Industrial fire brigades want water on tunnel, warehouse and car-park fires without sending a crew in.
We need a radio-controlled tracked firefighting robot that carries a water monitor on a tilting deck.

1. Volume is 40 a year. Build cost should stay under 35,000 euros, and tools made only for this product under 10,000 euros in all.
2. The maker is a metal fabricator of special vehicles. Two fitters build each robot with ordinary hand tools and a hoist.
3. Parked, with the deck down and the nozzle straight ahead and level, it must fit a bay 1,650 mm long, 950 mm wide and 1,400 mm high. Mass without hose: 420 kg at most.
4. It takes water at 8 bar from a 70 mm brigade hose coupling on a G 2 1/2 thread, and delivers at least 1,000 L/min. The operator changes from jet to fog by radio.
5. With the deck down, the nozzle aims from level to at least 70 degrees up, and 40 degrees to each side. It keeps its aim without power, and can then be turned by hand.
6. On level ground the jet at 8 bar must not rear the robot up, whether it has power or not. The weight's holding moment must be at least 1.2 times the jet's.
7. The deck carries 200 kg and tilts at least 15 degrees with that load, by radio.
8. It drives at 4 km/h or more, and pulls 2,200 N at its hitch for short spells on dry paving. Without power it holds still, yet a crew can release it and tow it out.
9. It works 2.5 hours at half of its full power, also in smoke that holds too little oxygen for an engine.
10. It works outdoors and under spray, IP65, from -20 to 60 °C.
11. An emergency stop on the robot and one on the radio must each cut all drives.

# The design

**What the jet, the hose and the load ask**

1. **Jet.** At 8 bar water leaves at about √(2 × 800,000 / 1,000) = 40 m/s. At 1,200 L/min that pushes back with 20 kg/s × 40 = 800 N, which I use as the load.
2. **Hose.** 2,200 N at the hitch, on a sprocket of 133.7 mm pitch radius, asks 2,200 × 0.1337 / 2 = 147 Nm a side, before rolling drag.
3. **Deck.** 200 kg at the plate's middle, 412 mm from the hinge, gives 807 Nm. Deck and monitor add about 280 Nm.

**Keeping the front on the ground**

4. **A low monitor with a mechanical stop.** A nozzle at the bay's limit of 1.4 m would pull with 800 × 1.4 = 1,120 Nm. A 330 kg robot with its weight 350 mm ahead of the rear rollers holds 1,133 Nm, so nothing is left. I keep the level jet at 1,031 mm and put the battery far forward. A limit bolt in the tilt swivel stops the jet where it lies along the deck, so it works without power. The lever peaks at 1,039 mm, with the deck near 8 degrees: 831 Nm.

**Getting two drives into a narrow hull**

5. **Battery, not engine.** Smoke rules out an engine. At half power, 1,700 W, 80 Ah would last 2.4 hours, and 2.5 are asked. A 51.2 V, 100 Ah lithium iron phosphate battery holds 5,120 Wh and weighs 48 kg. Its case, 340 × 340 × 250 mm, has room for sixteen cells of about 160 × 50 × 120 mm: twelve upright, and four flat on top of them, under the handles. In a hull 416 mm wide inside, it leaves 38 mm for cables on each side.
6. **Motors lengthwise.** Motor, brake and encoder are 150 + 40 + 18 = 208 mm long, and the reducer takes 104 mm. In line they need 312 mm, and each side has 208. A right-angle 32:1 reducer turns the motor along the hull.
7. **Torque and speed.** The 4.8 Nm motor gives 145 Nm rated at the sprocket, after losses, and 300 Nm peak. At 3,000 rpm the 14-tooth, 60 mm pitch sprocket makes 94 × 0.84 m = 79 m/min, or 4.7 km/h. The 10 Nm spring brake holds 320 Nm at the sprocket. A knob on each side releases it for towing, and a switch then keeps the drives dead.
8. **Bearings outside the reducer.** The sprocket runs 98 mm outside the hull. Two 30207 taper rollers in a turned C45 housing carry it, so belt pull stays off the reducer's own bearings. Peak torque twists the 30 mm end of the 42CrMo4 shaft to 16 × 300,000 / (π × 30³) = 57 MPa, before the keyseat's notch.
9. **Hull.** Six bolts clamp housing, 4 mm side and reducer together. I estimate 240 MPa in the side at peak torque, more than S235 yields at, so the sides are S355. Belly, rim and ribs stay S235.

**Raising the deck**

10. **One screw actuator.** Its line passes 226 mm from the hinge with the deck down, the worst place. It needs (807 + 280) / 0.226 = 4.8 kN. A steep jet adds about 2.8 kN, so 7.6 kN of the rated 10. A mount at half that lever would need 9.6 kN before any water flows. The actuator stands on a beam screwed to seats on the hull's rim, so its thrust goes into the hull.
11. **Frame and deck.** Both are welded mainly from 30 mm stainless 304 tube, which stands constant wetting. Lowered, the deck lies on two acetal rests, which leave 25 mm between its side tubes and the frame.

**Aiming without fighting the jet**

12. **Jet through both axes.** A jet only 50 mm off the pan axis would turn it with 40 Nm, and the swivel is rated at 32. The elbows lead the water round to the left and back, so the jet crosses both axes.
13. **One swivel, used twice.** A 1.6 Nm gearmotor and a 48:1 worm make 77 Nm before friction, and I rate it at 32. An allowance of 8 kg at 250 mm asks 20 Nm. The worm's lead angle is 4.8 degrees, so it holds without a brake, and a knob turns it by hand. 190 rpm gives 24 degrees/s.
14. **Nozzle.** Water leaves through a conical slot 4.2 mm wide, 626 mm² at its narrow end. With a flow coefficient of 0.8, 1,000 L/min needs 33 m/s there, or 5.5 bar, which leaves 2.5 bar for valve and bends. A sleeve slides 25 mm from fog to jet.

**What the tooling money allows**

15. **Castings.** Dies for the three curved waterways would break the 10,000 euro limit, and welded bends would leave seams in the stream. The bend and both elbows are sand cast in A356, with one core each, and machined at their seats. Draft and ledges for bolt heads follow from that.

**Making**

- Hull, guards, covers, deck plate and track plates: laser cut, bent where needed. This needs no dies made for it.
- Frames: sawn tube, coped in a notching jig or mitred where round tubes meet, and one bent hoop, all welded.
- Rollers, idlers, housings, hubs: turned C45. Sprockets: laser cut 42CrMo4, hardened.
- Valve body and swivel housings: milled 6061. Nozzle base, barrel, sleeve, guide and baffle: turned 6061, hard anodised.
- Spigots: turned 304, ground where seal and bearings sit. Worm wheels: hobbed bronze.
- Bought: tracks, motors, reducers, brakes, actuators, battery, driver, converter, contactors, safety relay, radio, lamps, bearings, seals.

**Heat and cables**

- Driver and converter lie on the front wall, with finned sinks outside behind the nose guard. A lined partition keeps the drives' heat from the battery.
- Leads from frame, deck and monitor end in seven plugs on the covers, with slack loops for each motion. The deck actuator's 6 mm lead bends to an estimated 28 mm at its tightest.
- Stop button and both receivers feed a two-channel safety relay with two contactors in series.

**Assembly and service**

1. Weld and coat the hull.
2. Bolt on each track frame, fit its drive and sprocket, and lay on the belt.
3. Fit side panels, nose guard, cooling, battery, electronics, rear box and guards.
4. Close the two covers. Set on the tube frame with four bolts and two screws.
5. Hinge the deck, pin the actuator, then build up valve, bend, swivels and nozzle.

For service each cover slides out under the frame. The frame lifts off whole after six screws and seven plugs.

**Check against the brief**

- Cost and tooling: not costed. Quotes must be held against the 35,000 and 10,000 euros before release. Laser-cut sheet, sand castings and one shared swivel serve them.
- Build by two fitters: to be tested. Drives, track frames and heads go in as built units.
- Bay: met. 1,456 mm to the nozzle's tip, 831 over the bolt caps, 1,271 to the valve handle.
- Mass: to be weighed. 330 kg is the planning figure against rearing, where less is worse, and adding up the pieces gives about 392.
- Inlet thread: met. Flow and jet-to-fog change: to be tested.
- Aim: met straight ahead, 0 to 80 degrees up, and 45 each way at the swivel. Missed to the sides: the pan axis leans forward when the deck is down, so a jet turned fully aside stops about 3 degrees above level. At 70 degrees up it reaches only 20 aside. The bend's pan seat and the tilt stop must turn 12 degrees, to set that axis upright, and the seat must rise until its swivel clears the bend. Holding under vibration, and turning by hand against the dead gearmotor: to be tested.
- Rearing: met by calculation, 1.36 at 330 kg and about 1.6 at 392. The upright pan axis lifts the jet at least 29 mm: 1,133 / 854 = 1.33, and about 0.01 less for each further 10 mm.
- Deck: met with the water off, through 20 degrees with 200 kg centred on its plate: it needs 4.8 kN, and the controller stops the actuator at 8. Not shown under a steep jet.
- Speed: met, 4.7 km/h. Pull: met on torque for short spells; grip to be tested, since it needs a friction of about 0.6 to 0.7. Holding: met, 320 Nm a side against 147 from the hose and 53 from the jet. Towing: both brakes release by hand; the drag is to be tested.
- Run time: met by calculation with a new, warm battery. 5,120 Wh / 1,700 W = 3.0 hours. Not shown at -20 °C or with age: 2.5 hours take 4,250 Wh, 83% of the charge, and cold or old cells may give less. Work it out from the cells' data, and add a heater or capacity if it falls short.
- IP65 and temperature: to be tested. A battery that has already soaked at 60 °C is at its limit. Its cells must be rated for more; how much has to be worked out.
- Stops: met in the circuit; to be proved on the first robot.

**Trade-offs, and hazards still open**

- The lowest full jet with 2,200 N on the hitch pulls with 831 + 2,200 × 0.315 = 1,524 Nm and would tip the robot. On slopes, above 8 bar or with hose in tow, the controller raises the jet and limits the pull. It can't sense a pull on a parked robot's hose. So a skid, a 40 mm tube on two knees welded under the hull's rear, lies 250 mm behind the rear rollers and catches the robot once it has tipped 9 degrees. With the centre of mass taken 0.5 m up, the weight's lever is then 0.52 m: 330 × 9.81 × 0.52 = 1,683 Nm against 1,524, or 854 + 693 = 1,547 with the raised jet. That leaves 9% on a guessed centre of mass, and a jerk on the hose swings the robot harder: measure the one and work out the other before release, then test. The skid costs clearance: it is 40 mm off the ground, and drags at the foot of a ramp steeper than 9 degrees. A strap, not in the model yet, is to lash the hose to the hitch, and the instructions must ask for it before the hose is filled. A hose left unlashed is still a danger: at the inlet, about 1.07 m up, the same pull makes 2,200 × 1.07 = 2,354 Nm and tips the robot over the skid. So the strap isn't enough: a hose holder fixed at the hitch, which the hose must pass to reach the inlet, has to take the pull.
- With the deck raised, the jet can't be brought level.
- The actuator is stopped at 8 kN going up, close above the 7.6 it may need. Both parts of that need are estimates: weigh deck and monitor, work the force out with friction, and set the stop anew within the rated 10.
- The two deck rests still close on the rails and can pinch. Pressure-sensitive edges round them and under the side tubes, where 25 mm won't spare a hand, must reverse the actuator while a finger still fits. Until then this need is missed: the edges' height, the deck's stopping distance and their circuit have to be worked out.

**Next**

1. The model that follows doesn't have the upright pan axis, the hose holder or the pressure-sensitive edges yet: work out the height of the pan seat and the edges' layout, and put them in. Work out the temperature that the battery's cells must stand.
2. Release it only when it can't tip or pinch, and when its aim and battery meet the brief.

design.py (build123d, millimetres) builds the pieces and their assembly, and ends with product, the parts list, where each made piece names the folder of its shop programs. Its other words: bodies: what moves as one, the first standing still; joins: how the copies of a body hold; joints: a tree, each at 0 in the pose drawn; stops: copies that meet at the end of a range; loops: pins that close a linkage; couples: gears, screws, belts and cables; cables: drawn only; order: each copy with the way it comes from, and how far; show: about six seconds of the product at work; carries: the load of its use; yearly: how many are made in a year; spec: the ratings, loads, sizes and flows of such a product; drives: what moves each axis; tools: tool points with their payload; tolerances: datums, sizes and fits that matter, by piece. Part 1 of 5:

FILE: design.py
"""Tracked firefighting robot with a tilting monitor deck. y is forward, x the robot's right, z up."""
import math
from functools import cache

from build123d import *


# ---------------------------------------------------------------- sizes
DECK_ANGLE, PAN_ANGLE, TILT_ANGLE = 12, -17, 32
DECK_HIGHEST, PAN_SWING, TILT_SWING = 20, 45, 80  # the ranges: from level, from straight ahead, and from the lowest jet
TILT_LOWEST = DECK_ANGLE  # a limit bolt stops the jet where it lies along the deck: it is level once the deck is down, and too low then to rear the robot
SIDES = {"left": -1, "right": 1}

# Rubber track 180 x 60 x 45 and what it runs on
TRACK_X, TRACK_W, TRACK_PITCH, LINKS = 310, 180, 60, 45
CARCASS, LUG_H, HORN_H = 20, 14, 18
TEETH, SPROCKET_T = 14, 15
SPROCKET_Y, SPROCKET_Z = -445, 305
PITCH_R = TEETH * TRACK_PITCH / (2 * math.pi)
ROOT_R = PITCH_R - CARCASS / 2
ROLLER_R, ROLLER_YS = 54, (-380, -100, 165)
IDLER_R, IDLER_Y = 94, 478
ROLLER_Z, IDLER_Z = ROLLER_R + CARCASS + LUG_H, IDLER_R + CARCASS + LUG_H
WHEEL_HALF, TREAD_HALF, WAIST_HALF = 60, 52, 32
WHEEL_BEARING, WHEEL_SEAL = (20, 47, 14), (27, 47, 7)  # 6204 and its lip seal
ROLLER_HOLES, IDLER_HOLES = (20, 78, 8), (36, 116, 8)  # lightening holes: diameter, pitch circle and number

# Track frame
PLATE_T, BRIDGE_T, FRAME_HALF, FRAME_TOP = 5, 3, 83, 235
PLATE_OUTLINE = [(-404, 60, 12), (300, 60, 60), (548, 102, 22), (548, 154, 22), (300, FRAME_TOP, 40), (-288, FRAME_TOP, 10), (-404, 160, 15)]
PLATE_WINDOWS = [
    [(-275, 122), (-205, 122), (-240, 180)],
    [(-160, 122), (-86, 122), (-123, 180)],
    [(-38, 122), (-1, 180), (-75, 180)],
    [(-2, 122), (128, 122), (160, 180), (30, 180)],
    [(186, 122), (228, 122), (228, 192)],
]
BRIDGE_YS, BAR_Y, BAR_SIDE, TAKE_UP = (-280, 285), 330, 25, 30
BRIDGE_DROP = 112  # of the flange at the bridge's rear end
BULKHEAD_Y, BULKHEAD_T, JACK_Z, JACK_L = 229, 12, 133, 250  # the tension rod's head lies behind the long window
PAD_T, PAD_YS, PAD_Z, PAD_BOLTS, PAD_ROWS, RIB_T, RIB_H = 10, (-225, 200), 186, 80, 52, 4, 92
HANDLE_Y, HANDLE_SPAN, HANDLE_RISE, HANDLE_D, HANDLE_BEND = -40, 156, 44, 10, 16

# Hull
HULL_HALF, SIDE_T, BELLY_T, RIM_T, BEND_R = 212, 4, 3, 6, 4
HULL_REAR, HULL_FRONT, HULL_NOSE, FLOOR_Z, WALL_TOP = -555, 490, 525, 130, 594
HULL_INNER = HULL_HALF - SIDE_T
HULL_LINE = [(HULL_REAR, WALL_TOP), (HULL_REAR, 260), (-470, FLOOR_Z), (270, FLOOR_Z), (HULL_NOSE, 280), (HULL_NOSE, 490), (HULL_FRONT, WALL_TOP)]
NOSE_Y, NOSE_ZS, NOSE_T, NOSE_BEVEL, NOSE_BOLTS = 604, (290, 495), 3, 22, [(550, 445), (574, 318)]
COVER_T, GASKET_T, GASKET_GAP, COVER_SPACER_D = 3, 3, 2, 14
COVER_Z = WALL_TOP + RIM_T + GASKET_GAP
COVER_TOP = COVER_Z + COVER_T
SEAM_Y, SEAM_GAP, RIM_BAND = -79, 1, 116  # the two covers meet under the strut beam, on a band of the rim
STRUT_SEAT, STRUT_SEAT_T, STRUT_SEAT_X, STRUT_SCREW_X, BEAD_ROOM = (96, 32), 10, 152, 122, 6  # length and width of the pads on that band, which bear the beam
REAR_COVER_SCREWS = [(s * x, y) for s in (-1, 1) for x, y in ((65, -535), (195, -535), (195, -352), (195, -170), (120, -122), (40, -122))]
TOP_COVER_SCREWS = [(s * x, y) for s in (-1, 1) for x, y in ((65, -36), (195, -36), (195, 133), (195, 301), (195, 470), (65, 470))]
COVER_SCREWS = REAR_COVER_SCREWS + TOP_COVER_SCREWS
PARTITION_Y, PARTITION_T, LINING_T, WINDOW_HALF, WINDOW_Z = -50, 1, 10, 150, 560  # between the drive bay and the battery bay
PANEL_T = 1
PANEL_OUTLINE = [(-432, 503, 4), (432, 358, 6), (432, 482, 4), (345, 482, 6), (357, 586, 4), (-432, 586, 4)]
PANEL_SCREWS = [(-415, 572), (-300, 497), (-30, 574), (60, 436), (335, 572), (415, 378)]
LIGHT_BAR, LIGHT_BAR_BOLTS, STOP_AT, COLLAR_D, COLLAR_T, SIDE_KNOB = (-8, 521), 340, (-233, 523), 60, 2, (-395, 526)
KNOB_SEAL, BONDED_M10 = (22.7, 30, 2), (10.7, 16, 1.5)  # bonded sealing washers
FENDER_AT, FENDER_SLOPE, FENDER_L, FENDER_W, FENDER_BOLTS = (20, 402), -9.5, 900, 78, (-400, -135, 135, 400)
BRACKET_T, POST_SEAT, LAMP_Y, LAMP_SEAT = 3, 555, 478, 420
BEAM, BEAM_WALL, BEAM_HALF, BEAM_Z = 60, 6, 214, 315
SKID_AT, SKID_D, SKID_WALL, SKID_X, SKID_T = (-630, 60), 40, 5, 196, 8  # 250 behind the rear rollers and 40 off the ground, it catches the robot when its hose pulls it back
GUARD_T, GUARD_BEND, GUARD_BOLT, GUARD_PIN = 8, 18, 198, 172
BOX_HALF, BOX_DEPTH, BOX_ZS, BOX_T = 182, 45, (380, 538), 2
BOX_SCREW_ZS = (402, 440, 478, 516)
PLATE_Z, FITTING_X, PANEL_HOLE = 455, 85, 22.5
PLATE_SCREWS = [(s * 120, z) for s in (-1, 1) for z in (-30, 30)]
VENT, LAMP_GLAND, BAR_GLAND = (128, 362), (443, 455), (-113, 572)
REAR_GLANDS = {-FITTING_X: 16, 0: 12, FITTING_X: 12}  # x and thread
ISOLATOR_AT, ANTENNA_AT = (105, -420), (120, 193)
FLASHERS = [(s * 120, 330) for s in (-1, 1)]
REAR_SOCKETS, FRONT_SOCKETS, PLUG_H = [(-120, -215), (0, -215), (120, -215), (-60, -420)], [(-158, 130), (-158, 175), (-158, 220)], 48

# Track drive, along its axis from the robot's middle
TAPER_BEARING, TAPER_ZS = (35, 72, 18.25), (213.75, 262)
DRIVE_PILOT, DRIVE_PCD, DRIVE_FLANGE, DRIVE_END = 85, 124, 224, 294
HUB_ZS, HUB_PCD, HUB_PILOT, DISC_T, CAP_T = (300, 364), 66, 48, 3, 6
HUB_KEY, REDUCER_KEY = (10, 8, 50, 332), (8, 7, 70, 155)  # width, height, length, place
DRIVE_RATIO, MOTOR_Z, MOTOR_FACE, MOTOR_L, BRAKE_L, MOTOR_BOLT = 32, 153, 90, 150, 40, 41
FAN, FAN_AT, FAN_OFF, FAN_HOLES = (92, 25), (-305, 385), 58, 82.5  # side and height; its shelf on the hull's side, over the motor

# Battery and electronics
BATTERY, BATTERY_Y, FOAM_T, PAD_GAP, TRAY_T = (340, 340, 250), 250, 12, 8.5, 4  # far forward, so that its weight stands against the jet
RAIL_T, BEARER_OFF, BEARER_TOP, RAIL_OFF, RAIL_TOP, TRAY_BOLT, TRAY_OFF = 8, 120, 225, 188, 258, 60, 192
BATTERY_Z = BEARER_TOP + PAD_GAP
TRAY_TOP = BATTERY_Z + BATTERY[2] + PAD_GAP + TRAY_T
COOLED_X, COOLED_Z, COOLED_HOLES = 97, 385, [(a * 84, b * 45) for a in (-1, 1) for b in (-1, 1)]  # driver and converter lie on the front wall, each behind its heat sink
SINK_L, SINK_BASE, SINK_H, FINS, FIN_PITCH, FIN_ROOT, FIN_TIP = 190, 8, 44, 14, 14, 3.6, 2.4
CONTACTORS_AT, FUSE_AT, BRANCHES_AT, SAFETY_AT, LEVEL_AT, BOARD_AT = [(-105, 265), (-30, 372)], (-140, 135), (-80, 140), (45, 298), (110, 380), (60, 185)
CONTACTOR_HOLES = [(-36, 0), (36, 0)]
UNIT_HOLES = {**dict.fromkeys(CONTACTORS_AT, CONTACTOR_HOLES), FUSE_AT: [(0, -32), (0, 32)], BRANCHES_AT: [(0, -35), (0, 35)], SAFETY_AT: [(-56, 0), (56, 0)], LEVEL_AT: [(-30, 0), (30, 0)]}
BOARD, BOARD_T, STANDOFF_H = (200, 130), 1.6, 10
BOARD_HOLES = [*((a * 95, b * 60) for a in (-1, 1) for b in (-1, 1)), (26, 60), (0, -47), (-34, -8)]  # three more hold its middle

# Tube frame and deck (u along the deck from its hinge, w square to it)
POST_X, POST, POST_WALL, FOOT_T, POST_TOP = 262, 40, 3, 10, 800
HINGE_Y, HINGE_Z, HOOP_Y, RAIL_Z, RAIL_X = -488, 777, 398, 722, 190  # the lowered deck leaves 25 mm for fingers above the frame
TUBE_D, HOOP_R, HINGE_D = 30, 60, 32
TUBE_WALL, FRAME_WALL, CROSS_WALL, HINGE_WALL, AXLE_D = 3, 3, 4, 4, 20
DECK_L, DECK_X, HINGE_HALF = 854, 215, 238
BAR_W, BAR_T, BAR_HALF, BAR_US, DECK_T = 40, 10, 220, (157, 267, 571, 735), 2
DECK_TOP, DECK_US = TUBE_D / 2 + BAR_T + DECK_T, (45, 778)
MOUNT_X, DECK_SCREW_X = 62, 180
STRUT_FOOT, STRUT_HEAD, STRUT_EYE, STRUT_GAP, STRUT_PIN, STRUT_T = (-100, 658), (700, -25), 24, 25.5, 12, 5
STRUT_BEAM, DECK_BEAM = (60, 30, 4), (60, 30, 3)  # width, height and wall of the tubes at both ends of the actuator
STRUT_LEAD_DIP, STRUT_BOW_R, STRUT_BOW_Z = (-125, 718), 40, 730  # the actuator's lead: y and z of its dip, radius and top of its bow
STRAP_X, STRAP_W, STRAP_T, STRAP_US = 185, 28, 3, (62, 92)
HANGER_Y, HANGER_W, HANGER_T, HANGER_Z, RADIO_Z = -103, 108, 4, WALL_TOP + RIM_T + STRUT_SEAT_T, 644

# Monitor: it stands level with the deck at DECK_ANGLE
VALVE_Y, VALVE_Z, VALVE_HALF, VALVE_TOP, VALVE_FLOOR = -232, 1118, 62, 62, 76
INLET_OFF, OUTLET_OFF, DROOP = 133, 127, 8
WATERWAY, PILOT, CAVITY_D, BALL_D, TRUNNION, EDGE_R, LEAD_IN = 50, 60, 80, 79, 24, 8, 0.8
OUTLET_BOLTS = [(a * 48, b * 46) for a in (-1, 1) for b in (-1, 1)]
CAP_PCD, CAP_FACE, ARM_X, ARM_T, HANDLE_L, HANDLE_LEAN, VALVE_TURN = 90, 69, 73, 6, 200, 15, 80  # shut, the grip leaves 25 mm for fingers above the bend
PEDESTAL, PEDESTAL_WALL, PEDESTAL_U, PEDESTAL_T, PEDESTAL_BOLTS = (140, 80), 3, 212, 6, [(a * 38, b * 51) for a in (-1, 1) for b in (-1, 1)]
PAN_Y, PAN_Z, TILT_AHEAD, TILT_RISE = 165, 1060, 123, 92
LEG_HALF, LEG_T, LEG_BOLT = 36, 4, 59
NOZZLE_OFF, NOZZLE_FACE = 50, 100

# Swivel, the same for pan and tilt, along its axis from the fixed flange
SWIVEL_D, SWIVEL_H, SWIVEL_TOP, FLANGE_T, REGISTER = 132, 41, 50, 14, 104
SWIVEL_BEARING, SWIVEL_BEARING_ZS = (60, 78, 10), (1, 28)  # 61812
SWIVEL_BOLTS = [(59 * math.sin(math.radians(a)), 59 * math.cos(math.radians(a))) for a in (50, 130, 230, 310)]
TILT_FACE = -SWIVEL_TOP - NOZZLE_OFF
SPIGOT_D, SPIGOT_PCD, PILOT_L, LIMIT_R, LIMIT_W, LIMIT_ANGLE, LIMIT_HEAD = 106, 76, 7.5, 50, 10, 46, 8.5
LIMIT_PLAY = LIMIT_ANGLE + math.degrees((LIMIT_W - LIMIT_HEAD) / 2 / LIMIT_R)  # to each side, until the notch's end meets the bolt's head
MODULE, WHEEL_TEETH, WORM_D, WORM_Z, WHEEL_W = 2, 48, 24, 20, 12
WORM_Y = (MODULE * WHEEL_TEETH + WORM_D) / 2
LEAD, LEAD_ANGLE = math.pi * MODULE, math.degrees(math.atan(MODULE / WORM_D))
WORM_HALF, THREAD_HALF, WORM_BEARING, BOSS_BOLT = 58, 18, (15, 32, 9), 15.5  # 6002
WORM_TIP, WORM_ROOT, GAP_FLOOR = WORM_D + 2 * MODULE, WORM_D - 2.5 * MODULE, 1.45

# Nozzle, along the jet from the elbow's face
LUG_T, BASE_TOP, SPIDER_Z, SPIDER_T, BARREL_D, MOUTH = 6, 56, 18, 8, 64, 250
SLEEVE_ZS, HEAD_Z, SLEEVE_D, HEAD_D, STROKE, FOG_TEETH = (60, 275), 170, 96, 130, 25, 12
BAND_T, BAND_PCD, ACTUATOR_R, ACTUATOR_TURN = 10, 112, 80, 45

TIGHT, SNUG, SLIP = 0.04, 0.02, 0.035  # of an outer ring in its seat: a taper bearing's cup and a wheel's bearing are pressed in; a swivel's slides, even in frost
GRIP = 0.01  # of a journal in a ball bearing's inner ring: the middle of k6
TAP_PITCH = {3: 0.5, 4: 0.7, 5: 0.8, 6: 1.0, 8: 1.25, 10: 1.5, 12: 1.75, 16: 2.0}
CLEAR = {3: 3.4, 4: 4.5, 5: 5.5, 6: 6.6, 8: 9, 10: 11, 12: 13, 16: 17.5}
UP = (Align.CENTER, Align.CENTER, Align.MIN)
X, Y, Z = Vector(1, 0, 0), Vector(0, 1, 0), Vector(0, 0, 1)


# ---------------------------------------------------------------- drawing aids
def polar(r, angle):
    return (r * math.cos(math.radians(angle)), r * math.sin(math.radians(angle)))


def ring(pcd, count, start=0):
    return [polar(pcd / 2, start + k * 360 / count) for k in range(count)]


def grid(x, y):
    return [(a * x, b * y) for a in (-1, 1) for b in (-1, 1)]


def turn(point, angle, about=(0, 0)):
    (c, s), (x, y) = polar(1, angle), point
    return (about[0] + x * c - y * s, about[1] + x * s + y * c)


def path(points, closed=False):
    """Lines through (x, y) or (x, y, radius), with those corners rounded."""
    spots, corners = [Vector(p[0], p[1]) for p in points], []
    for k, p in enumerate(spots):
        r = points[k][2] if len(points[k]) > 2 else 0
        if not r:
            corners.append((p, None, p))
            continue
        a, b = (spots[k - 1] - p).normalized(), (spots[(k + 1) % len(spots)] - p).normalized()
        half = math.radians(a.get_angle(b)) / 2
        reach = r / math.tan(half)
        corners.append((p + a * reach, p + (a + b).normalized() * (r / math.sin(half) - r), p + b * reach))
    edges = []
    for k, (start, middle, end) in enumerate(corners):
        if middle is not None:
            edges.append(Edge.make_three_point_arc(start, middle, end))
        following = corners[(k + 1) % len(corners)][0]
        if (closed or k + 1 < len(corners)) and (following - end).length > 1e-6:
            edges.append(Edge.make_line(end, following))
    return Wire(edges)


def outline(points):
    area = sum(a[0] * b[1] - a[1] * b[0] for a, b in zip(points, [*points[1:], points[0]]))
    return Face(path(points if area > 0 else points[::-1], True))


def panel(x0, x1, y0, y1, r=0):
    return outline([(x0, y0, r), (x1, y0, r), (x1, y1, r), (x0, y1, r)])


def folded(line, t, r):
    """Section of a sheet of thickness t that lies left of the line, with bends of inside radius r."""
    spots, near, far = [Vector(*p) for p in line], [], []
    for k, p in enumerate(spots):
        a = (p - spots[k - 1] if k else spots[1] - p).normalized()
        b = (spots[k + 1] - p).normalized() if k + 1 < len(spots) else a
        bend, q = a.cross(b).Z, p + Z.cross(a + b) * (t / (1 + a.dot(b)))
        radii = (0, 0) if abs(bend) < 1e-9 else (r + t, r) if bend > 0 else (r, r + t)
        near.append((p.X, p.Y, radii[0]))
        far.append((q.X, q.Y, radii[1]))
    return outline(near + far[::-1])


def section(profile):
    """Half section (radius, z) of a round piece."""
    return Plane.XZ * outline(profile)


def holes(d, points, plane=Plane.XY, depth=None):
    """Holes at these points of a plane: through all, or so deep under it."""
    with Locations(plane), Locations(*points):
        Cylinder(d / 2, depth or 2000, align=(Align.CENTER, Align.CENTER, Align.MAX if depth else Align.CENTER), mode=Mode.SUBTRACT)


def tapped(d, points, plane, depth):
    """Blind threads, drilled two pitches deeper."""
    holes(d, points, plane, depth)
    holes(round(d - TAP_PITCH[d], 1), points, plane, depth + 2 * TAP_PITCH[d])


def lead_in(d, plane, angle=45):
    """Chamfers the mouth of a bore, at this angle to its axis."""
    revolve(plane * section([(0, 0), (d / 2 + LEAD_IN * math.tan(math.radians(angle)), 0), (d / 2, -LEAD_IN), (0, -LEAD_IN)]), Axis(plane.origin, plane.z_dir), mode=Mode.SUBTRACT)


def rod(d, z0, z1, at=(0, 0), plane=Plane.XY, mode=Mode.ADD):
    with Locations(plane), Locations((*at, z0)):
        Cylinder(d / 2, z1 - z0, align=UP, mode=mode)


def block(x0, x1, y0, y1, z0, z1, r=0, mode=Mode.ADD):
    extrude(Plane.XY.offset(z0) * panel(x0, x1, y0, y1, r), z1 - z0, mode=mode)


def slot(length, width):
    return panel(-length / 2, length / 2, -width / 2, width / 2, width / 2)


def hexagon(flats):
    return outline(ring(flats / math.cos(math.pi / 6), 6))


def groove(r, floor, z0, z1):
    """The corners of a square groove in a profile that runs from z0 to z1."""
    return [(r, z0), (floor, z0), (floor, z1), (r, z1)]


def facing(origin, z, x):
    return Plane(origin, x_dir=x, z_dir=z)


def on_deck(u, w):
    """y and z of a point of the deck."""
    return turn((u, w), DECK_ANGLE, (HINGE_Y, HINGE_Z))


# ---------------------------------------------------------------- hull
PAD_HOLES = [(y + a, PAD_Z + b) for y in PAD_YS for a, b in grid(PAD_BOLTS / 2, PAD_ROWS / 2)]
FENDER_HOLES = [turn((u, 14), FENDER_SLOPE, FENDER_AT) for u in FENDER_BOLTS]
LIGHT_BAR_HOLES = [(LIGHT_BAR[0] + s * LIGHT_BAR_BOLTS / 2, LIGHT_BAR[1]) for s in (-1, 1)]
FAN_SHELF_HOLES = [(s * 35, 42) for s in (-1, 1)]
REAR_WALL, FRONT_WALL = facing((0, HULL_REAR, 0), -Y, X), facing((0, HULL_NOSE - BELLY_T, COOLED_Z), -Y, X)


@cache
def make_hull_side():
    """Drawn in y and z. Its front runs out into a cheek for the nose guard."""
    corner = BEND_R + BELLY_T
    lower = [HULL_LINE[0], *((*p, corner) for p in HULL_LINE[1:4])]
    cheek = [(HULL_NOSE, 280), (588, 290, 8), (594, 335, 8), (562, 470, 8), (HULL_NOSE, 476)]
    with BuildPart() as piece:
        extrude(outline([*lower, *cheek, (*HULL_LINE[5], corner), HULL_LINE[6]]), SIDE_T)
        drive = Plane.XY.shift_origin((SPROCKET_Y, SPROCKET_Z, 0))
        holes(DRIVE_PILOT + 0.5, [(0, 0)], drive)
        holes(CLEAR[8], ring(DRIVE_PCD, 6, 30), drive)
        holes(CLEAR[10], PAD_HOLES)
        holes(CLEAR[8], NOSE_BOLTS)
        holes(4, PANEL_SCREWS + FENDER_HOLES + LIGHT_BAR_HOLES)
        holes(4, [(FAN_AT[0] + y, FAN_AT[1] + z) for y, z in FAN_SHELF_HOLES])
        holes(12, [LAMP_GLAND, BAR_GLAND])
        holes(PANEL_HOLE, [STOP_AT, SIDE_KNOB])
    return piece.part


@cache
def make_hull_belly():
    """Rear wall, floor and front in one strip."""
    with BuildPart() as piece:
        extrude(Plane.YZ * folded(HULL_LINE, BELLY_T, BEND_R), HULL_INNER, both=True)
        block(-HULL_INNER, HULL_INNER, HULL_FRONT - 20, HULL_NOSE, WALL_TOP, WALL_TOP + 5, mode=Mode.SUBTRACT)
        for x, d in REAR_GLANDS.items():
            holes(d + 0.4, [(x, PLATE_Z)], REAR_WALL, BELLY_T)
        holes(12.4, [VENT], REAR_WALL, BELLY_T)
        holes(CLEAR[4], [(s * COOLED_X + x, z) for s in (-1, 1) for x, z in COOLED_HOLES], FRONT_WALL, BELLY_T)
    return piece.part


@cache
def make_floor_rib():
    """Ties the two sides together where the track frames bolt on."""
    half = [(HULL_INNER - 12, 0), (HULL_INNER, 12), (HULL_INNER, RIB_H)]
    with BuildPart() as piece:
        extrude(outline(half + [(-x, z) for x, z in half[::-1]]), RIB_T)
        holes(44, [(x, RIB_H / 2) for x in (-120, -40, 40, 120)])
    return piece.part


def partition(left, t, inset, window):
    """Drawn in x and z, with a slot for the cables."""
    with BuildPart() as piece:
        block(left, HULL_INNER - inset, FLOOR_Z + BELLY_T + inset, WALL_TOP - inset, 0, t)
        extrude(Pos(0, WINDOW_Z) * slot(2 * WINDOW_HALF + window, window), t, mode=Mode.SUBTRACT)
    return piece.part


@cache
def make_partition():
    """Keeps the heat of the motors, reducers and brakes from the battery and the electronics."""
    return partition(-HULL_INNER, PARTITION_T, 0, 26)


@cache
def make_partition_lining():
    return partition(0, LINING_T, 5, 12)  # one half; it insulates, and keeps the cables off the sheet's edge


def seat_windows(t):
    """For the two strut seats and their welds."""
    for s in (-1, 1):
        extrude(Pos(s * STRUT_SEAT_X, SEAM_Y) * slot(*(size + 2 * BEAD_ROOM for size in STRUT_SEAT)), t, mode=Mode.SUBTRACT)


def rim(t, hole):
    with BuildPart() as piece:
        block(-HULL_HALF, HULL_HALF, HULL_REAR, HULL_FRONT, 0, t, 3)
        for y0, y1 in ((HULL_REAR + 36, SEAM_Y - RIM_BAND / 2), (SEAM_Y + RIM_BAND / 2, HULL_FRONT - 36)):
            block(-178, 178, y0, y1, 0, t, 12, Mode.SUBTRACT)
        holes(hole, COVER_SCREWS)
    return piece.part


@cache
def make_hull_rim():
    return rim(RIM_T, 6)


@cache
def make_cover_gasket():
    with BuildPart() as piece:  # closed-cell EPDM, with room for a spacer round each screw
        add(rim(GASKET_T, COVER_SPACER_D + 0.5))
        seat_windows(GASKET_T)
    return piece.part


@cache
def make_strut_seat():
    """Leads the deck actuator's thrust into the hull's side."""
    with BuildPart() as piece:
        extrude(slot(*STRUT_SEAT), STRUT_SEAT_T)
        holes(10, [(STRUT_SCREW_X - STRUT_SEAT_X, 0)])
    return piece.part


def cover(y0, y1, screw_holes, fittings):
    edge = HULL_HALF + 4
    with BuildPart() as piece:
        skirt = [(edge + 17, COVER_T - 17), (edge, COVER_T), (-edge, COVER_T), (-edge - 17, COVER_T - 17)]
        extrude(Plane.XZ.offset(-y1) * folded(skirt, COVER_T, 5), y1 - y0)
        holes(CLEAR[6], screw_holes)
        holes(PANEL_HOLE, fittings)
        seat_windows(COVER_T)
    return piece.part


@cache
def make_top_cover():
    """Over the fuses, the board and the battery. It slides forward from under the strut beam, and lifts off with the tube frame in place."""
    return cover(SEAM_Y + SEAM_GAP / 2, HULL_FRONT, TOP_COVER_SCREWS, [ANTENNA_AT, *FLASHERS, *FRONT_SOCKETS])


@cache
def make_rear_cover():
    """Over the drives; it slides off to the rear."""
    return cover(HULL_REAR, SEAM_Y - SEAM_GAP / 2, REAR_COVER_SCREWS, [ISOLATOR_AT, *REAR_SOCKETS])


@cache
def make_side_panel():
    with BuildPart() as piece:
        extrude(outline(PANEL_OUTLINE), PANEL_T)
        holes(CLEAR[4], PANEL_SCREWS + LIGHT_BAR_HOLES)
        holes(KNOB_SEAL[1] + 4, [SIDE_KNOB])
        holes(20, [BAR_GLAND])
        holes(COLLAR_D + 2, [STOP_AT])
    return piece.part


@cache
def make_fender():
    """An angle along x; its back lies on the hull at z = 0."""
    with BuildPart() as piece:
        extrude(Plane.YZ * folded([(0, FENDER_W), (0, 0), (22, 0)], 2, 2), FENDER_L / 2, both=True)
        holes(CLEAR[4], [(u, 14) for u in FENDER_BOLTS])
    return piece.part


@cache
def make_post_bracket():
    """A shelf on two splayed cheeks; z points out from the hull."""
    with BuildPart() as piece:
        extrude(folded([(46, -62), (30, 0), (-30, 0), (-46, -62)], BRACKET_T, 3), 72)
        for s in (-1, 1):  # the cheeks taper away from the hull
            cheek = facing((s * 30, 0, 0), Vector(s * 62, 16, 0), Z * s)
            extrude(cheek * outline([(s * 72, 18), (s * 16, 66), (s * 80, 66), (s * 80, 18)]), 6, both=True, mode=Mode.SUBTRACT)
        holes(CLEAR[10], [(0, POST_X - HULL_HALF)], Plane.XZ)
    return piece.part


def box_tube(w, h, wall, z0, z1):
    block(-w / 2, w / 2, -h / 2, h / 2, z0, z1, 2 * wall)
    block(wall - w / 2, w / 2 - wall, wall - h / 2, h / 2 - wall, z0, z1, wall, Mode.SUBTRACT)


@cache
def make_rear_beam():
    with BuildPart() as piece:
        box_tube(BEAM, BEAM, BEAM_WALL, -BEAM_HALF, BEAM_HALF)
        face = Plane.XZ.offset(BEAM / 2)
        holes(CLEAR[12], [(0, s * GUARD_BOLT) for s in (-1, 1)], face, BEAM_WALL)
        holes(CLEAR[8], [(0, s * GUARD_PIN) for s in (-1, 1)], face, BEAM_WALL)
        holes(CLEAR[12], [(0, s * PAD_BOLTS / 2) for s in (-1, 1)], face, BEAM_WALL)
    return piece.part


@cache
def make_rear_guard_right():
    """Shields the sprocket end of the track; drawn in x and z of the robot, its front face at y = 0."""
    with BuildPart() as piece:
        side = [(-72, 235), (0, 235), (0, 372), (15, 428)]
        extrude(Plane.YZ.offset(295) * folded(side, GUARD_T, GUARD_BEND), 105)
        arm = outline([(160, BEAM_Z - 33, 8), (296, BEAM_Z - 33), (296, BEAM_Z + 35), (160, BEAM_Z + 35, 8)])
        extrude(Plane.XZ * arm, GUARD_T)
        tab = facing((0, 15, 428), Vector(0, -56, 15), X)
        for x, s in ((295, 1), (400, -1)):
            corner = outline([(x - s, 1), (x - s, -24), (x, -24), (x, 0, 23), (x + s * 24, 0), (x + s * 24, 1)])
            extrude(tab * corner, 2 * GUARD_T, both=True, mode=Mode.SUBTRACT)
        holes(20, [(354, 323), (324, 321)], Plane.XZ)
        holes(14, [(353, 293)], Plane.XZ)
        holes(CLEAR[12], [(GUARD_BOLT, BEAM_Z)], Plane.XZ)
        holes(CLEAR[8], [(GUARD_PIN, BEAM_Z)], Plane.XZ)
    return piece.part


@cache
def make_rear_guard_left():
    with BuildPart() as piece:
        add(make_rear_guard_right())
        mirror(about=Plane.YZ, mode=Mode.REPLACE)
    return piece.part


@cache
def make_guard_pad():
    """Lies in the beam's end, and takes the pull of a guard's bolts."""
    flat = BEAM / 2 - 2 * BEAM_WALL
    with BuildPart() as piece:
        block(GUARD_PIN - 12, BEAM_HALF, -flat, flat, 0, PAD_T, 2)
        holes(8, [(GUARD_PIN, 0)])
        holes(12, [(GUARD_BOLT, 0)])
    return piece.part


@cache
def make_skid_knee():
    """Drawn in y and z. It stands under the beam and the hull's sloped rear, and sits astride the skid's tube."""
    (y, z), top = SKID_AT, BEAM_Z - BEAM / 2
    (back, bend), (low_y, low_z) = HULL_LINE[1:3]
    on_slope = (back + 0.8 * (low_y - back), bend + 0.8 * (low_z - bend))
    with BuildPart() as piece:
        extrude(outline([(back, top), (back, bend), on_slope, (y + 30, z + 2), (y - 30, z + 2), (back - BEAM + 2 * BEAM_WALL, top)]), SKID_T)
        holes(SKID_D, [SKID_AT])
    return piece.part


@cache
def make_skid_tube():
    return tube(SKID_D, SKID_WALL, -HULL_INNER, HULL_INNER)


HITCH_HALF, HITCH_T, HITCH_PIN = 70, 6, 48


@cache
def make_hitch():
    with BuildPart() as piece:
        extrude(Plane.XZ * folded([(-HITCH_HALF, 72), (-HITCH_HALF, 0), (HITCH_HALF, 0), (HITCH_HALF, 72)], HITCH_T, 9), 36, both=True)
        extrude(Plane.YZ * outline([(-36, -1), (36, -1), (36, 72, 24), (-36, 72, 24)]), HITCH_HALF, both=True, mode=Mode.INTERSECT)
        holes(CLEAR[10], [(s * PAD_BOLTS / 2, 0) for s in (-1, 1)])
        holes(CLEAR[16], [(0, HITCH_PIN)], Plane.YZ)
    return piece.part


def tube(d, wall, z0, z1):
    with BuildPart() as piece:
        rod(d, z0, z1)
        holes(d - 2 * wall, [(0, 0)])
    return piece.part


@cache
def make_hitch_sleeve():
    return tube(25, 4, HITCH_T - HITCH_HALF, HITCH_HALF - HITCH_T)


BOX_MID, BOX_H = sum(BOX_ZS) / 2, BOX_ZS[1] - BOX_ZS[0]


@cache
def make_rear_box():
    """A pan whose rim lies on the rear wall at z = 0."""
    h, inset = BOX_H / 2, 2 * BOX_T + 1
    with BuildPart() as piece:
        extrude(Plane.XZ * folded([(BOX_HALF, 0), (BOX_HALF, BOX_DEPTH), (-BOX_HALF, BOX_DEPTH), (-BOX_HALF, 0)], BOX_T, 2), h - inset, both=True)
        extrude(Plane.YZ * folded([(h, 0), (h, BOX_DEPTH), (-h, BOX_DEPTH), (-h, 0)], BOX_T, 2), BOX_HALF - inset, both=True)
        holes(CLEAR[5], [(z - BOX_MID, 22) for z in BOX_SCREW_ZS], Plane.YZ)
        holes(PANEL_HOLE, [(x, PLATE_Z - BOX_MID) for x in (-FITTING_X, 0, FITTING_X)])
        holes(CLEAR[4], [(x, y + PLATE_Z - BOX_MID) for x, y in PLATE_SCREWS])
    return piece.part


@cache
def make_rear_box_rail():
    with BuildPart() as piece:
        block(-70, 70, 0, 34, 0, 6)
        holes(5, [(z - BOX_MID, 22) for z in BOX_SCREW_ZS])
    return piece.part


@cache
def make_rear_plate():
    with BuildPart() as piece:
        block(-132, 132, -41, 41, 0, 2, 8)
        holes(PANEL_HOLE, [(x, 0) for x in (-FITTING_X, 0, FITTING_X)])
        holes(CLEAR[4], PLATE_SCREWS)
    return piece.part


@cache
def make_nose_guard():
    """Open above and below, it is a flue for the heat sinks, and shades them from the fire."""
    back, (bottom, top), bend = HULL_NOSE + 4, NOSE_ZS, 4
    knee, corner = top - NOSE_BEVEL, NOSE_T + bend
    with BuildPart() as piece:
        plan = [(HULL_INNER, back), (HULL_INNER, NOSE_Y), (-HULL_INNER, NOSE_Y), (-HULL_INNER, back)]
        extrude(Plane.XY.offset(bottom) * folded(plan, NOSE_T, bend), knee - corner - bottom)
        cheek = outline([(back, bottom), (NOSE_Y - corner - 1, bottom), (NOSE_Y - corner - 1, knee + corner + 1), (NOSE_Y - NOSE_BEVEL, top), (back, top, 6)])
        for s in (-1, 1):
            extrude(Plane.YZ.offset(s * HULL_INNER) * cheek, NOSE_T, dir=-X * s)
        extrude(Plane.YZ * folded([(NOSE_Y, bottom), (NOSE_Y, knee), (NOSE_Y - NOSE_BEVEL, top)], NOSE_T, bend), HULL_INNER - corner - 1, both=True)
        holes(CLEAR[8], NOSE_BOLTS, Plane.YZ)
    return piece.part


FIN_XS = [(k - (FINS - 1) / 2) * FIN_PITCH for k in range(FINS)]
SINK_OUTLINE = [(FIN_XS[-1] + FIN_ROOT / 2, 0), (FIN_XS[0] - FIN_ROOT / 2, 0),
                *(p for x in FIN_XS for p in ((x - FIN_ROOT / 2, SINK_BASE), (x - FIN_TIP / 2, SINK_H), (x + FIN_TIP / 2, SINK_H), (x + FIN_ROOT / 2, SINK_BASE)))]


@cache
def make_heat_sink():
    """With the wall round it, it holds the base plate behind it within 16 K of the outside air at 40 W."""
    with BuildPart() as piece:
        extrude(outline(SINK_OUTLINE), SINK_L / 2, both=True)
        holes(4, COOLED_HOLES, Plane.XZ)
    return piece.part


@cache
def make_fan_shelf():
    """z points in from the hull's side, and y up."""
    with BuildPart() as piece:
        extrude(Plane.YZ * folded([(0, FAN_OFF + 52), (0, 0), (52, 0)], TRAY_T, 4), 52, both=True)
        holes(CLEAR[4], FAN_SHELF_HOLES)
        holes(FAN[0] - 4, [(0, FAN_OFF)], Plane.XZ)
        holes(4, [(x, FAN_OFF + z) for x, z in grid(FAN_HOLES / 2, FAN_HOLES / 2)], Plane.XZ)
    return piece.part


# ---------------------------------------------------------------- battery tray
TRAY_THREADS = [(at[0] + x, at[1] + y) for at, some in UNIT_HOLES.items() for x, y in some]
BOARD_POSTS = [(BOARD_AT[0] + x, BOARD_AT[1] + y) for x, y in BOARD_HOLES]


@cache
def make_battery_rail():
    """Four cross the hull: two bear the battery, and two hold its tray down."""
    with BuildPart() as piece:
        block(-HULL_INNER, HULL_INNER, -15, 15, 0, RAIL_T)
        holes(8, [(s * TRAY_BOLT, TRAY_OFF - RAIL_OFF) for s in (-1, 1)])
    return piece.part


@cache
def make_battery_tray():
    """A hat that clamps the battery, keeps it between its legs and ears, and carries the electronics."""
    foot, leg = RAIL_TOP, BATTERY[1] / 2 + 2
    hat = [(-leg - 31, foot), (-leg, foot), (-leg, TRAY_TOP - TRAY_T), (leg, TRAY_TOP - TRAY_T), (leg, foot), (leg + 31, foot)]
    ear = BATTERY[0] / 2 + 1.5 + TRAY_T
    ears = [(ear, TRAY_TOP - 45), (ear, TRAY_TOP), (-ear, TRAY_TOP), (-ear, TRAY_TOP - 45)]
    with BuildPart() as piece:
        extrude(Plane.YZ * folded([(BATTERY_Y + y, z) for y, z in hat], TRAY_T, 4), 85, both=True)
        extrude(Plane.XZ.offset(-BATTERY_Y) * folded(ears, TRAY_T, 4), leg - 10, both=True)
        holes(CLEAR[8], [(x, BATTERY_Y + y) for x, y in grid(TRAY_BOLT, TRAY_OFF)])
        holes(4, TRAY_THREADS)
        holes(3, BOARD_POSTS)
    return piece.part


@cache
def make_battery_pad():
    with BuildPart() as piece:
        block(-160, 160, -15, 15, 0, FOAM_T, 4)
    return piece.part


@cache
def make_controller_board():
    with BuildPart() as piece:
        block(-BOARD[0] / 2, BOARD[0] / 2, -BOARD[1] / 2, BOARD[1] / 2, 0, BOARD_T, 2)
        holes(3.2, BOARD_HOLES)
    return piece.part


# ---------------------------------------------------------------- running gear
def track_plate(windows=(), bolts=()):
    with BuildPart() as piece:
        extrude(outline(PLATE_OUTLINE), PLATE_T)
        holes(CLEAR[12], [(y, ROLLER_Z) for y in ROLLER_YS])
        for y in (BAR_Y, IDLER_Y):
            extrude(Pos(y, IDLER_Z) * slot(2 * TAKE_UP + CLEAR[12], CLEAR[12]), PLATE_T, mode=Mode.SUBTRACT)
        for window in windows:
            extrude(outline([(*p, 4) for p in window]), PLATE_T, mode=Mode.SUBTRACT)
        if bolts:
            holes(CLEAR[12], bolts)
    return piece.part


@cache
def make_outer_track_plate():
    return track_plate(PLATE_WINDOWS)


@cache
def make_inner_track_plate():
    return track_plate(bolts=PAD_HOLES)


@cache
def make_track_bridge():
    """Its rear end is folded down between the plates and welded to both, so that the frame keeps square over the rear roller."""
    back, front = BRIDGE_YS[0] + BRIDGE_T, BRIDGE_YS[1]
    with BuildPart() as piece:
        extrude(Plane.YZ * folded([(back, -BRIDGE_DROP), (back, 0), (front, 0)], BRIDGE_T, BEND_R), FRAME_HALF, both=True)
    return piece.part


@cache
def make_bulkhead():
    with BuildPart() as piece:  # the tension rod runs in it
        block(-FRAME_HALF, FRAME_HALF, -20, 20, 0, BULKHEAD_T)
        holes(12, [(0, 0)])
    return piece.part


@cache
def make_tapped_pad():
    with BuildPart() as piece:
        block(-58, 58, -20, 20, 0, PAD_T, 6)
        holes(10, [(s * PAD_BOLTS / 2, 0) for s in (-1, 1)])
    return piece.part


@cache
def make_frame_pad():
    """Two rows of screws take the track's side loads."""
    with BuildPart() as piece:
        block(-PAD_BOLTS / 2 - 16, PAD_BOLTS / 2 + 16, -PAD_ROWS / 2 - 16, PAD_ROWS / 2 + 16, 0, PAD_T, 6)
        holes(10, grid(PAD_BOLTS / 2, PAD_ROWS / 2))
        holes(50, [(0, 0)])
    return piece.part


def bent_tube(d, wall, points):
    line = path(points)
    with BuildPart() as piece:
        with BuildSketch(Plane(line @ 0, z_dir=line % 0)):
            Circle(d / 2)
            if wall:
                Circle(d / 2 - wall, mode=Mode.SUBTRACT)
        sweep(path=line)
    return piece.part


def hoop(half, rise, r):
    return [(-half, 0), (-half, rise, r), (half, rise, r), (half, 0)]


@cache
def make_track_handle():
    return bent_tube(HANDLE_D, 0, hoop(HANDLE_SPAN / 2, HANDLE_RISE, HANDLE_BEND))


@cache
def make_slide_plate():
    span = IDLER_Y - BAR_Y
    with BuildPart() as piece:
        extrude(Pos(span / 2, 0) * slot(span + 40, 40), PLATE_T)
        holes(CLEAR[12], [(0, 0), (span, 0)])
    return piece.part


def end_threads(d, z0, z1, depth):
    tapped(d, [(0, 0)], Plane.XY.offset(z1), depth)
    tapped(d, [(0, 0)], facing((0, 0, z0), -Z, X), depth)


@cache
def make_tension_bar():
    with BuildPart() as piece:
        Box(BAR_SIDE, BAR_SIDE, 2 * FRAME_HALF)
        end_threads(12, -FRAME_HALF, FRAME_HALF, 24)
    return piece.part


def both_ends(half):
    """The profile of a piece that is the same at both ends, from its upper half."""
    return half + [(r, -z) for r, z in half[::-1]]


SHOULDER, WHEEL_SEAT_R, JOURNAL_R, WAIST_R = TREAD_HALF - WHEEL_BEARING[2], (WHEEL_BEARING[1] - SNUG) / 2, (WHEEL_BEARING[0] + GRIP) / 2, 27
SEAT_FLOOR = SHOULDER - 0.3  # the wheel floats between its outer rings, so that the axle's bolts never clamp through the balls


def wheel_profile(r):
    """Two treads, with a waist between them for the track's horns; each end takes a bearing and a lip seal."""
    seat = WHEEL_SEAT_R
    return both_ends([(WAIST_R, WAIST_HALF), (r, WAIST_HALF), (r, TREAD_HALF - 2), (r - 2, TREAD_HALF), (28, TREAD_HALF), (28, WHEEL_HALF), (seat + 0.8, WHEEL_HALF), (seat, WHEEL_HALF - 0.8), (seat, SEAT_FLOOR), (21, SEAT_FLOOR)])


ROLLER_PROFILE, IDLER_PROFILE = wheel_profile(ROLLER_R), wheel_profile(IDLER_R)
AXLE_HALF, SPACER_L = FRAME_HALF - 0.3, FRAME_HALF - TREAD_HALF  # the bolts clamp plates, spacers and inner rings on the axle's shoulders
AXLE_PROFILE = both_ends([(12.5, SHOULDER), (JOURNAL_R, SHOULDER), (JOURNAL_R, AXLE_HALF - 1), (9, AXLE_HALF), (0, AXLE_HALF)])


def turned(profile):
    with BuildPart() as piece:
        revolve(section(profile), Axis.Z)
    return piece.part


def track_wheel(profile, d, pcd, count):
    with BuildPart() as piece:
        revolve(section(profile), Axis.Z)
        holes(d, ring(pcd, count))
    return piece.part


@cache
def make_road_roller():
    return track_wheel(ROLLER_PROFILE, *ROLLER_HOLES)


@cache
def make_idler():
    return track_wheel(IDLER_PROFILE, *IDLER_HOLES)


@cache
def make_wheel_axle():
    with BuildPart() as piece:
        revolve(section(AXLE_PROFILE), Axis.Z)
        end_threads(12, -AXLE_HALF, AXLE_HALF, 24)
    return piece.part


SPACER_PROFILE = [(10.1, 0), (WHEEL_SEAL[0] / 2, 0), (WHEEL_SEAL[0] / 2, SPACER_L - 1.5), (WHEEL_SEAL[0] / 2 - 0.7, SPACER_L), (10.1, SPACER_L)]


@cache
def make_axle_spacer():
    return turned(SPACER_PROFILE)  # the seal's lips run on it


def belt_line(offset):
    """The track's loop, so far outside its cords: arcs round sprocket, rear roller and idler, and the tangents between them."""
    wheels = [(Vector(SPROCKET_Y, SPROCKET_Z), PITCH_R), (Vector(ROLLER_YS[0], ROLLER_Z), ROLLER_R + CARCASS / 2), (Vector(IDLER_Y, IDLER_Z), IDLER_R + CARCASS / 2)]
    outward = []
    for (a, ra), (b, rb) in zip(wheels, wheels[1:] + wheels[:1]):
        outward.append(math.degrees(math.atan2((b - a).Y, (b - a).X) - math.asin((rb - ra) / (b - a).length)) - 90)
    edges = []
    for k, (centre, r) in enumerate(wheels):
        start, wrap = outward[k - 1], (outward[k] - outward[k - 1]) % 360
        after, r_after = wheels[(k + 1) % 3]
        arc = [centre + Vector(*polar(r + offset, start + wrap * f)) for f in (0, 0.5, 1)]
        edges += [Edge.make_three_point_arc(*arc), Edge.make_line(arc[2], after + Vector(*polar(r_after + offset, outward[k])))]
    return Wire(edges)


CORDS = belt_line(0)
TOOTH_START = math.degrees(math.atan2((CORDS @ 0).Y - SPROCKET_Z, (CORDS @ 0).X - SPROCKET_Y))


@cache
def make_track():
    """Rubber track 180 x 60 x 45: staggered lugs outside, a pair of horns on each core bar, and sprocket holes between the bars."""
    def along(shift, shape):
        return [facing(CORDS @ ((k + shift) / LINKS), Z, CORDS % ((k + shift) / LINKS)) * shape for k in range(LINKS)]

    half, skin = TRACK_W / 2, CARCASS / 2
    lug = outline([(-19, 3 - skin), (19, 3 - skin), (11, -skin - LUG_H), (-11, -skin - LUG_H)])
    horn = outline([(-13, skin - 3), (13, skin - 3), (6, skin + HORN_H), (-6, skin + HORN_H)])
    band, tread = Face(belt_line(skin), [belt_line(-skin)]), Face(belt_line(skin + LUG_H))
    with BuildPart() as piece:
        extrude(band, half, both=True)
        extrude(Plane.XY.offset(16) * (Sketch(along(0.25, lug)) & tread), half - 16, dir=Z)
        extrude(Plane.XY.offset(-16) * (Sketch(along(0.75, lug)) & tread), half - 16, dir=-Z)
        for z in (-28, 16):
            extrude(Plane.XY.offset(z) * Sketch(along(0.5, horn)), 12, dir=Z)
        extrude(Plane.XY.offset(-12) * Sketch(along(0, panel(-18, 18, -skin - 2, skin + 4))), 24, dir=Z, mode=Mode.SUBTRACT)
    return piece.part


# ---------------------------------------------------------------- track drive
SPROCKET_FACE, CUP_R = TRACK_X + SPROCKET_T / 2, (TAPER_BEARING[1] - TIGHT) / 2
HOUSING_PROFILE = [(36.8, 204), (41.7, 204), (DRIVE_PILOT / 2 - 0.02, 204.8), (DRIVE_PILOT / 2 - 0.02, HULL_HALF), (75, HULL_HALF), (75, DRIVE_FLANGE - 1), (74, DRIVE_FLANGE),
                   (49, DRIVE_FLANGE), (47, DRIVE_FLANGE + 2), (47, DRIVE_END - 1), (46, DRIVE_END), (36.8, DRIVE_END), (CUP_R, DRIVE_END - 0.8), (CUP_R, TAPER_ZS[1]), (32, TAPER_ZS[1]),
                   (32, TAPER_ZS[0] + TAPER_BEARING[2]), (CUP_R, TAPER_ZS[0] + TAPER_BEARING[2]), (CUP_R, 204.8)]
FLANGE_GROOVE = (136, 144, 1.9)  # O-ring 138 x 2.5, outside the screws
COLLAR_Z, LOCK_THREAD = TAPER_ZS[1] + TAPER_BEARING[2], (203, 215)
CONE_R, LAND_R, HUB_R = 17.51, 22.5, 17.51  # ground: for the bearings, the seal and the hub, which is 35 H7 on m6
SHAFT_PROFILE = [(0, 112), (14, 112), (14.99, 113), (14.99, LOCK_THREAD[0]), (16.5, LOCK_THREAD[0]), (17.5, LOCK_THREAD[0] + 1), (17.5, LOCK_THREAD[1]), (CONE_R, LOCK_THREAD[1] + 1), (CONE_R, COLLAR_Z),
                 (LAND_R, COLLAR_Z), (LAND_R, HUB_ZS[0] - 2), (21.5, HUB_ZS[0]), (HUB_R, HUB_ZS[0]), (HUB_R, HUB_ZS[1] - 2), (16.5, HUB_ZS[1] - 1), (0, HUB_ZS[1] - 1)]
HUB_PROFILE = [(18.3, HUB_ZS[0]), (HUB_PILOT / 2 - 1, HUB_ZS[0]), (HUB_PILOT / 2 - 0.15, HUB_ZS[0] + 1), (HUB_PILOT / 2 - 0.15, SPROCKET_FACE), (44, SPROCKET_FACE), (44, HUB_ZS[1] - 1), (43, HUB_ZS[1]),
               (18, HUB_ZS[1]), (17.5, HUB_ZS[1] - 0.5), (17.5, HUB_ZS[0] + 0.8)]


@cache
def make_drive_housing():
    with BuildPart() as piece:
        revolve(section(HOUSING_PROFILE), Axis.Z)
        inner, outer, depth = FLANGE_GROOVE
        revolve(section([(inner / 2, HULL_HALF), (outer / 2, HULL_HALF), (outer / 2, HULL_HALF + depth), (inner / 2, HULL_HALF + depth)]), Axis.Z, mode=Mode.SUBTRACT)
        holes(CLEAR[8], ring(DRIVE_PCD, 6, 30))
    return piece.part


def key_plane(r, z):
    """On the floor of a keyseat that looks toward +x, r from the axis."""
    return facing((r, 0, z), X, Z)


KEYSEATS = [(HUB_KEY, 12.5), (REDUCER_KEY, 11)]  # DIN 6885; each with its floor's distance from the axis
TAB_SLOT = ((7, 4, 19, 207.5), 14.5)  # through the thread, for the tongue of the tab washer MB7


@cache
def make_drive_shaft():
    with BuildPart() as piece:
        revolve(section(SHAFT_PROFILE), Axis.Z)
        for (w, h, length, z), floor in (*KEYSEATS, TAB_SLOT):
            extrude(key_plane(floor, z) * slot(length, w), h, mode=Mode.SUBTRACT)
        tapped(12, [(0, 0)], Plane.XY.offset(HUB_ZS[1] - 1), 24)
    return piece.part


HUB_KEYWAY = 20.8


@cache
def make_sprocket_hub():
    with BuildPart() as piece:
        revolve(section(HUB_PROFILE), Axis.Z)
        block(0, HUB_KEYWAY, -HUB_KEY[0] / 2, HUB_KEY[0] / 2, *HUB_ZS, mode=Mode.SUBTRACT)
        holes(CLEAR[8], ring(HUB_PCD, 6, 30))
    return piece.part

@cache
def make_sprocket():
    tooth = outline([(ROOT_R - 4, -15), (ROOT_R + 17, -5.5, 3), (ROOT_R + 17, 5.5, 3), (ROOT_R - 4, 15)])
    with BuildPart() as piece:
        with BuildSketch():
            Circle(ROOT_R)
            with PolarLocations(0, TEETH):
                add(tooth)
        extrude(amount=SPROCKET_T)
        holes(HUB_PILOT, [(0, 0)])
        holes(8, ring(HUB_PCD, 6, 30))
        holes(56, ring(160, 7))  # lightening holes
    return piece.part


def disc(d, t, bore):
    with BuildPart() as piece:
        rod(d, 0, t)
        holes(bore, [(0, 0)])
        holes(CLEAR[8], ring(HUB_PCD, 6, 30))
    return piece.part


@cache
def make_sprocket_disc():
    return disc(200, DISC_T, 40)


@cache
def make_hub_cap():
    return disc(104, CAP_T, CLEAR[12])


# ---------------------------------------------------------------- tube frame and deck
FOOT_TOP, POST_INNER, POST_SLEEVE_D, POST_SLEEVE_WALL = POST_SEAT + FOOT_T, POST_X - POST / 2, 18, 3.5


@cache
def make_frame_foot():
    with BuildPart() as piece:
        block(-22, 22, -22, 22, 0, FOOT_T, 6)
        holes(10, [(0, 0)])
    return piece.part


@cache
def make_rear_post():
    with BuildPart() as piece:
        box_tube(POST, POST, POST_WALL, 0, POST_TOP - FOOT_TOP)
        holes(POST_SLEEVE_D, [(0, HINGE_Z - FOOT_TOP)], Plane.YZ)
    return piece.part


@cache
def make_post_sleeve():
    return tube(POST_SLEEVE_D, POST_SLEEVE_WALL, -POST / 2, POST / 2)  # keeps the hinge bolt from crushing the post


@cache
def make_post_cap():
    with BuildPart() as piece:
        block(-POST / 2, POST / 2, -POST / 2, POST / 2, 0, 3, 2 * POST_WALL)
    return piece.part


@cache
def make_cross_tube():
    return tube(TUBE_D, CROSS_WALL, -POST_INNER, POST_INNER)


@cache
def make_front_hoop():
    return bent_tube(TUBE_D, FRAME_WALL, hoop(POST_X, RAIL_Z - FOOT_TOP, HOOP_R))


def cope_start(d, mate):
    """How far from the mate's axis a coped tube of diameter d begins."""
    return max(math.ceil(math.sqrt(mate**2 - d**2) / 2) + 1, 5)


@cache
def make_side_rail():
    span, start = HOOP_Y - HINGE_Y, cope_start(TUBE_D, TUBE_D)
    with BuildPart() as piece:
        add(tube(TUBE_D, FRAME_WALL, start, span - start))
        holes(TUBE_D, [(0, 0), (0, span)], Plane.YZ)
    return piece.part


HANGER_INNER, RADIO_HOLES = RAIL_X - HANGER_T / 2, [(s * 30, 48) for s in (-1, 1)]
STRUT_BEAM_TOP = HANGER_Z + STRUT_BEAM[1]


@cache
def make_hanger():
    """Ties the actuator's beam to a rail, and stands with it on a seat of the hull; drawn in y and z."""
    with BuildPart() as piece:
        block(HANGER_Y - HANGER_W / 2, HANGER_Y + HANGER_W / 2, HANGER_Z, RAIL_Z - TUBE_D / 2, 0, HANGER_T, 3)
        holes(CLEAR[4], [(HANGER_Y + y, RADIO_Z + z) for y, z in RADIO_HOLES])
        holes(8, [(SEAM_Y, HANGER_Z + STRUT_BEAM[2] + 4)])  # vents and drains the beam
    return piece.part


STRUT_ACCESS = 18  # the screws' heads pass the upper wall, and clamp the lower one on the seats


@cache
def make_strut_beam():
    with BuildPart() as piece:
        box_tube(*STRUT_BEAM, -HANGER_INNER, HANGER_INNER)
        points, top = [(0, s * STRUT_SCREW_X) for s in (-1, 1)], facing((0, STRUT_BEAM[1] / 2, 0), Y, X)
        holes(CLEAR[10], points, top)
        holes(STRUT_ACCESS, points, top, STRUT_BEAM[2])
    return piece.part


@cache
def make_strut_lug():
    (y, z), back, front = STRUT_FOOT, SEAM_Y - STRUT_BEAM[0] / 2, SEAM_Y + STRUT_BEAM[0] / 2 - 2 * STRUT_BEAM[2]
    foot = HANGER_Z + 2 * STRUT_BEAM[2]
    with BuildPart() as piece:
        extrude(outline([(back, foot), (back, STRUT_BEAM_TOP), (front, STRUT_BEAM_TOP), (y + 14, z + 18, 14), (y - 21, z + 18, 14), (y - 21, foot, 8)]), STRUT_T)
        holes(STRUT_PIN + 0.3, [STRUT_FOOT])
    return piece.part


BUSH_D, BUSH_L = 25, 30


@cache
def make_hinge_tube():
    with BuildPart() as piece:
        add(tube(HINGE_D, HINGE_WALL, -HINGE_HALF, HINGE_HALF))
        for s in (-1, 1):
            end = facing((0, 0, s * HINGE_HALF), Z * s, X)
            holes(BUSH_D, [(0, 0)], end, BUSH_L + 1)
            holes(BUSH_D - 0.5, [(0, 0)], end, BUSH_L + 1.5)
    return piece.part


@cache
def make_deck_side_tube():
    with BuildPart() as piece:
        add(tube(TUBE_D, TUBE_WALL, cope_start(TUBE_D, HINGE_D), DECK_L + TUBE_D))
        holes(HINGE_D, [(0, 0)], Plane.YZ)
        split(bisect_by=Plane((0, 0, DECK_L), z_dir=(-1, 0, 1)), keep=Keep.BOTTOM)
    return piece.part


@cache
def make_deck_front_tube():
    with BuildPart() as piece:
        add(tube(TUBE_D, TUBE_WALL, -DECK_X - TUBE_D, DECK_X + TUBE_D))
        for s in (-1, 1):
            split(bisect_by=Plane((0, 0, s * DECK_X), z_dir=(-1, 0, s)), keep=Keep.BOTTOM)
    return piece.part


@cache
def make_deck_bar():
    with BuildPart() as piece:
        block(-BAR_HALF, BAR_HALF, -BAR_W / 2, BAR_W / 2, 0, BAR_T, 3)
        holes(8, [(s * MOUNT_X, 0) for s in (-1, 1)])
        holes(6, [(s * DECK_SCREW_X, 0) for s in (-1, 1)])
    return piece.part


DECK_BEAM_U, DECK_BEAM_HALF = DECK_US[1] - DECK_BEAM[0] / 2, DECK_X - cope_start(TUBE_D, TUBE_D)


@cache
def make_deck_beam():
    """Carries the actuator's lugs between the side tubes."""
    with BuildPart() as piece:
        box_tube(*DECK_BEAM, -DECK_BEAM_HALF, DECK_BEAM_HALF)
        holes(TUBE_D, [(0, s * DECK_X) for s in (-1, 1)], Plane.YZ)
        holes(5, [(0, s * RAIL_X) for s in (-1, 1)], Plane.XZ.offset(DECK_BEAM[1] / 2), DECK_BEAM[2])
    return piece.part


REST_H, REST_SEAT = HINGE_Z - RAIL_Z - (TUBE_D + DECK_BEAM[1]) / 2, 10
REST_PROFILE = [(CLEAR[5] / 2, 0), (18, 0), (18, REST_H - 1), (17, REST_H), (5, REST_H), (5, REST_SEAT), (CLEAR[5] / 2, REST_SEAT)]


@cache
def make_deck_rest():
    """The lowered deck lands on the rails within the actuator's end play, so that shocks pass its screw by."""
    return turned(REST_PROFILE)


@cache
def make_deck_lug():
    (u, w), back, half = STRUT_HEAD, DECK_BEAM_U - DECK_BEAM[0] / 2, DECK_BEAM[1] / 2
    with BuildPart() as piece:
        extrude(outline([(back, half), (back, -half), (back + 52, -half), (back + 52, -half - 6), (u + 10, w - 17, 14), (u - 17, w - 17, 14), (u - 17, w + 10, 14), (u + 12, half)]), STRUT_T)
        holes(STRUT_PIN + 0.3, [STRUT_HEAD])
    return piece.part


MOUNT_HOLES = [(s * MOUNT_X, u) for u in BAR_US[:3] for s in (-1, 1)]
DECK_SCREWS = [(s * DECK_SCREW_X, u) for u in BAR_US for s in (-1, 1)]
STRAP_SCREWS = [(s * STRAP_X, u) for u in STRAP_US for s in (-1, 1)]
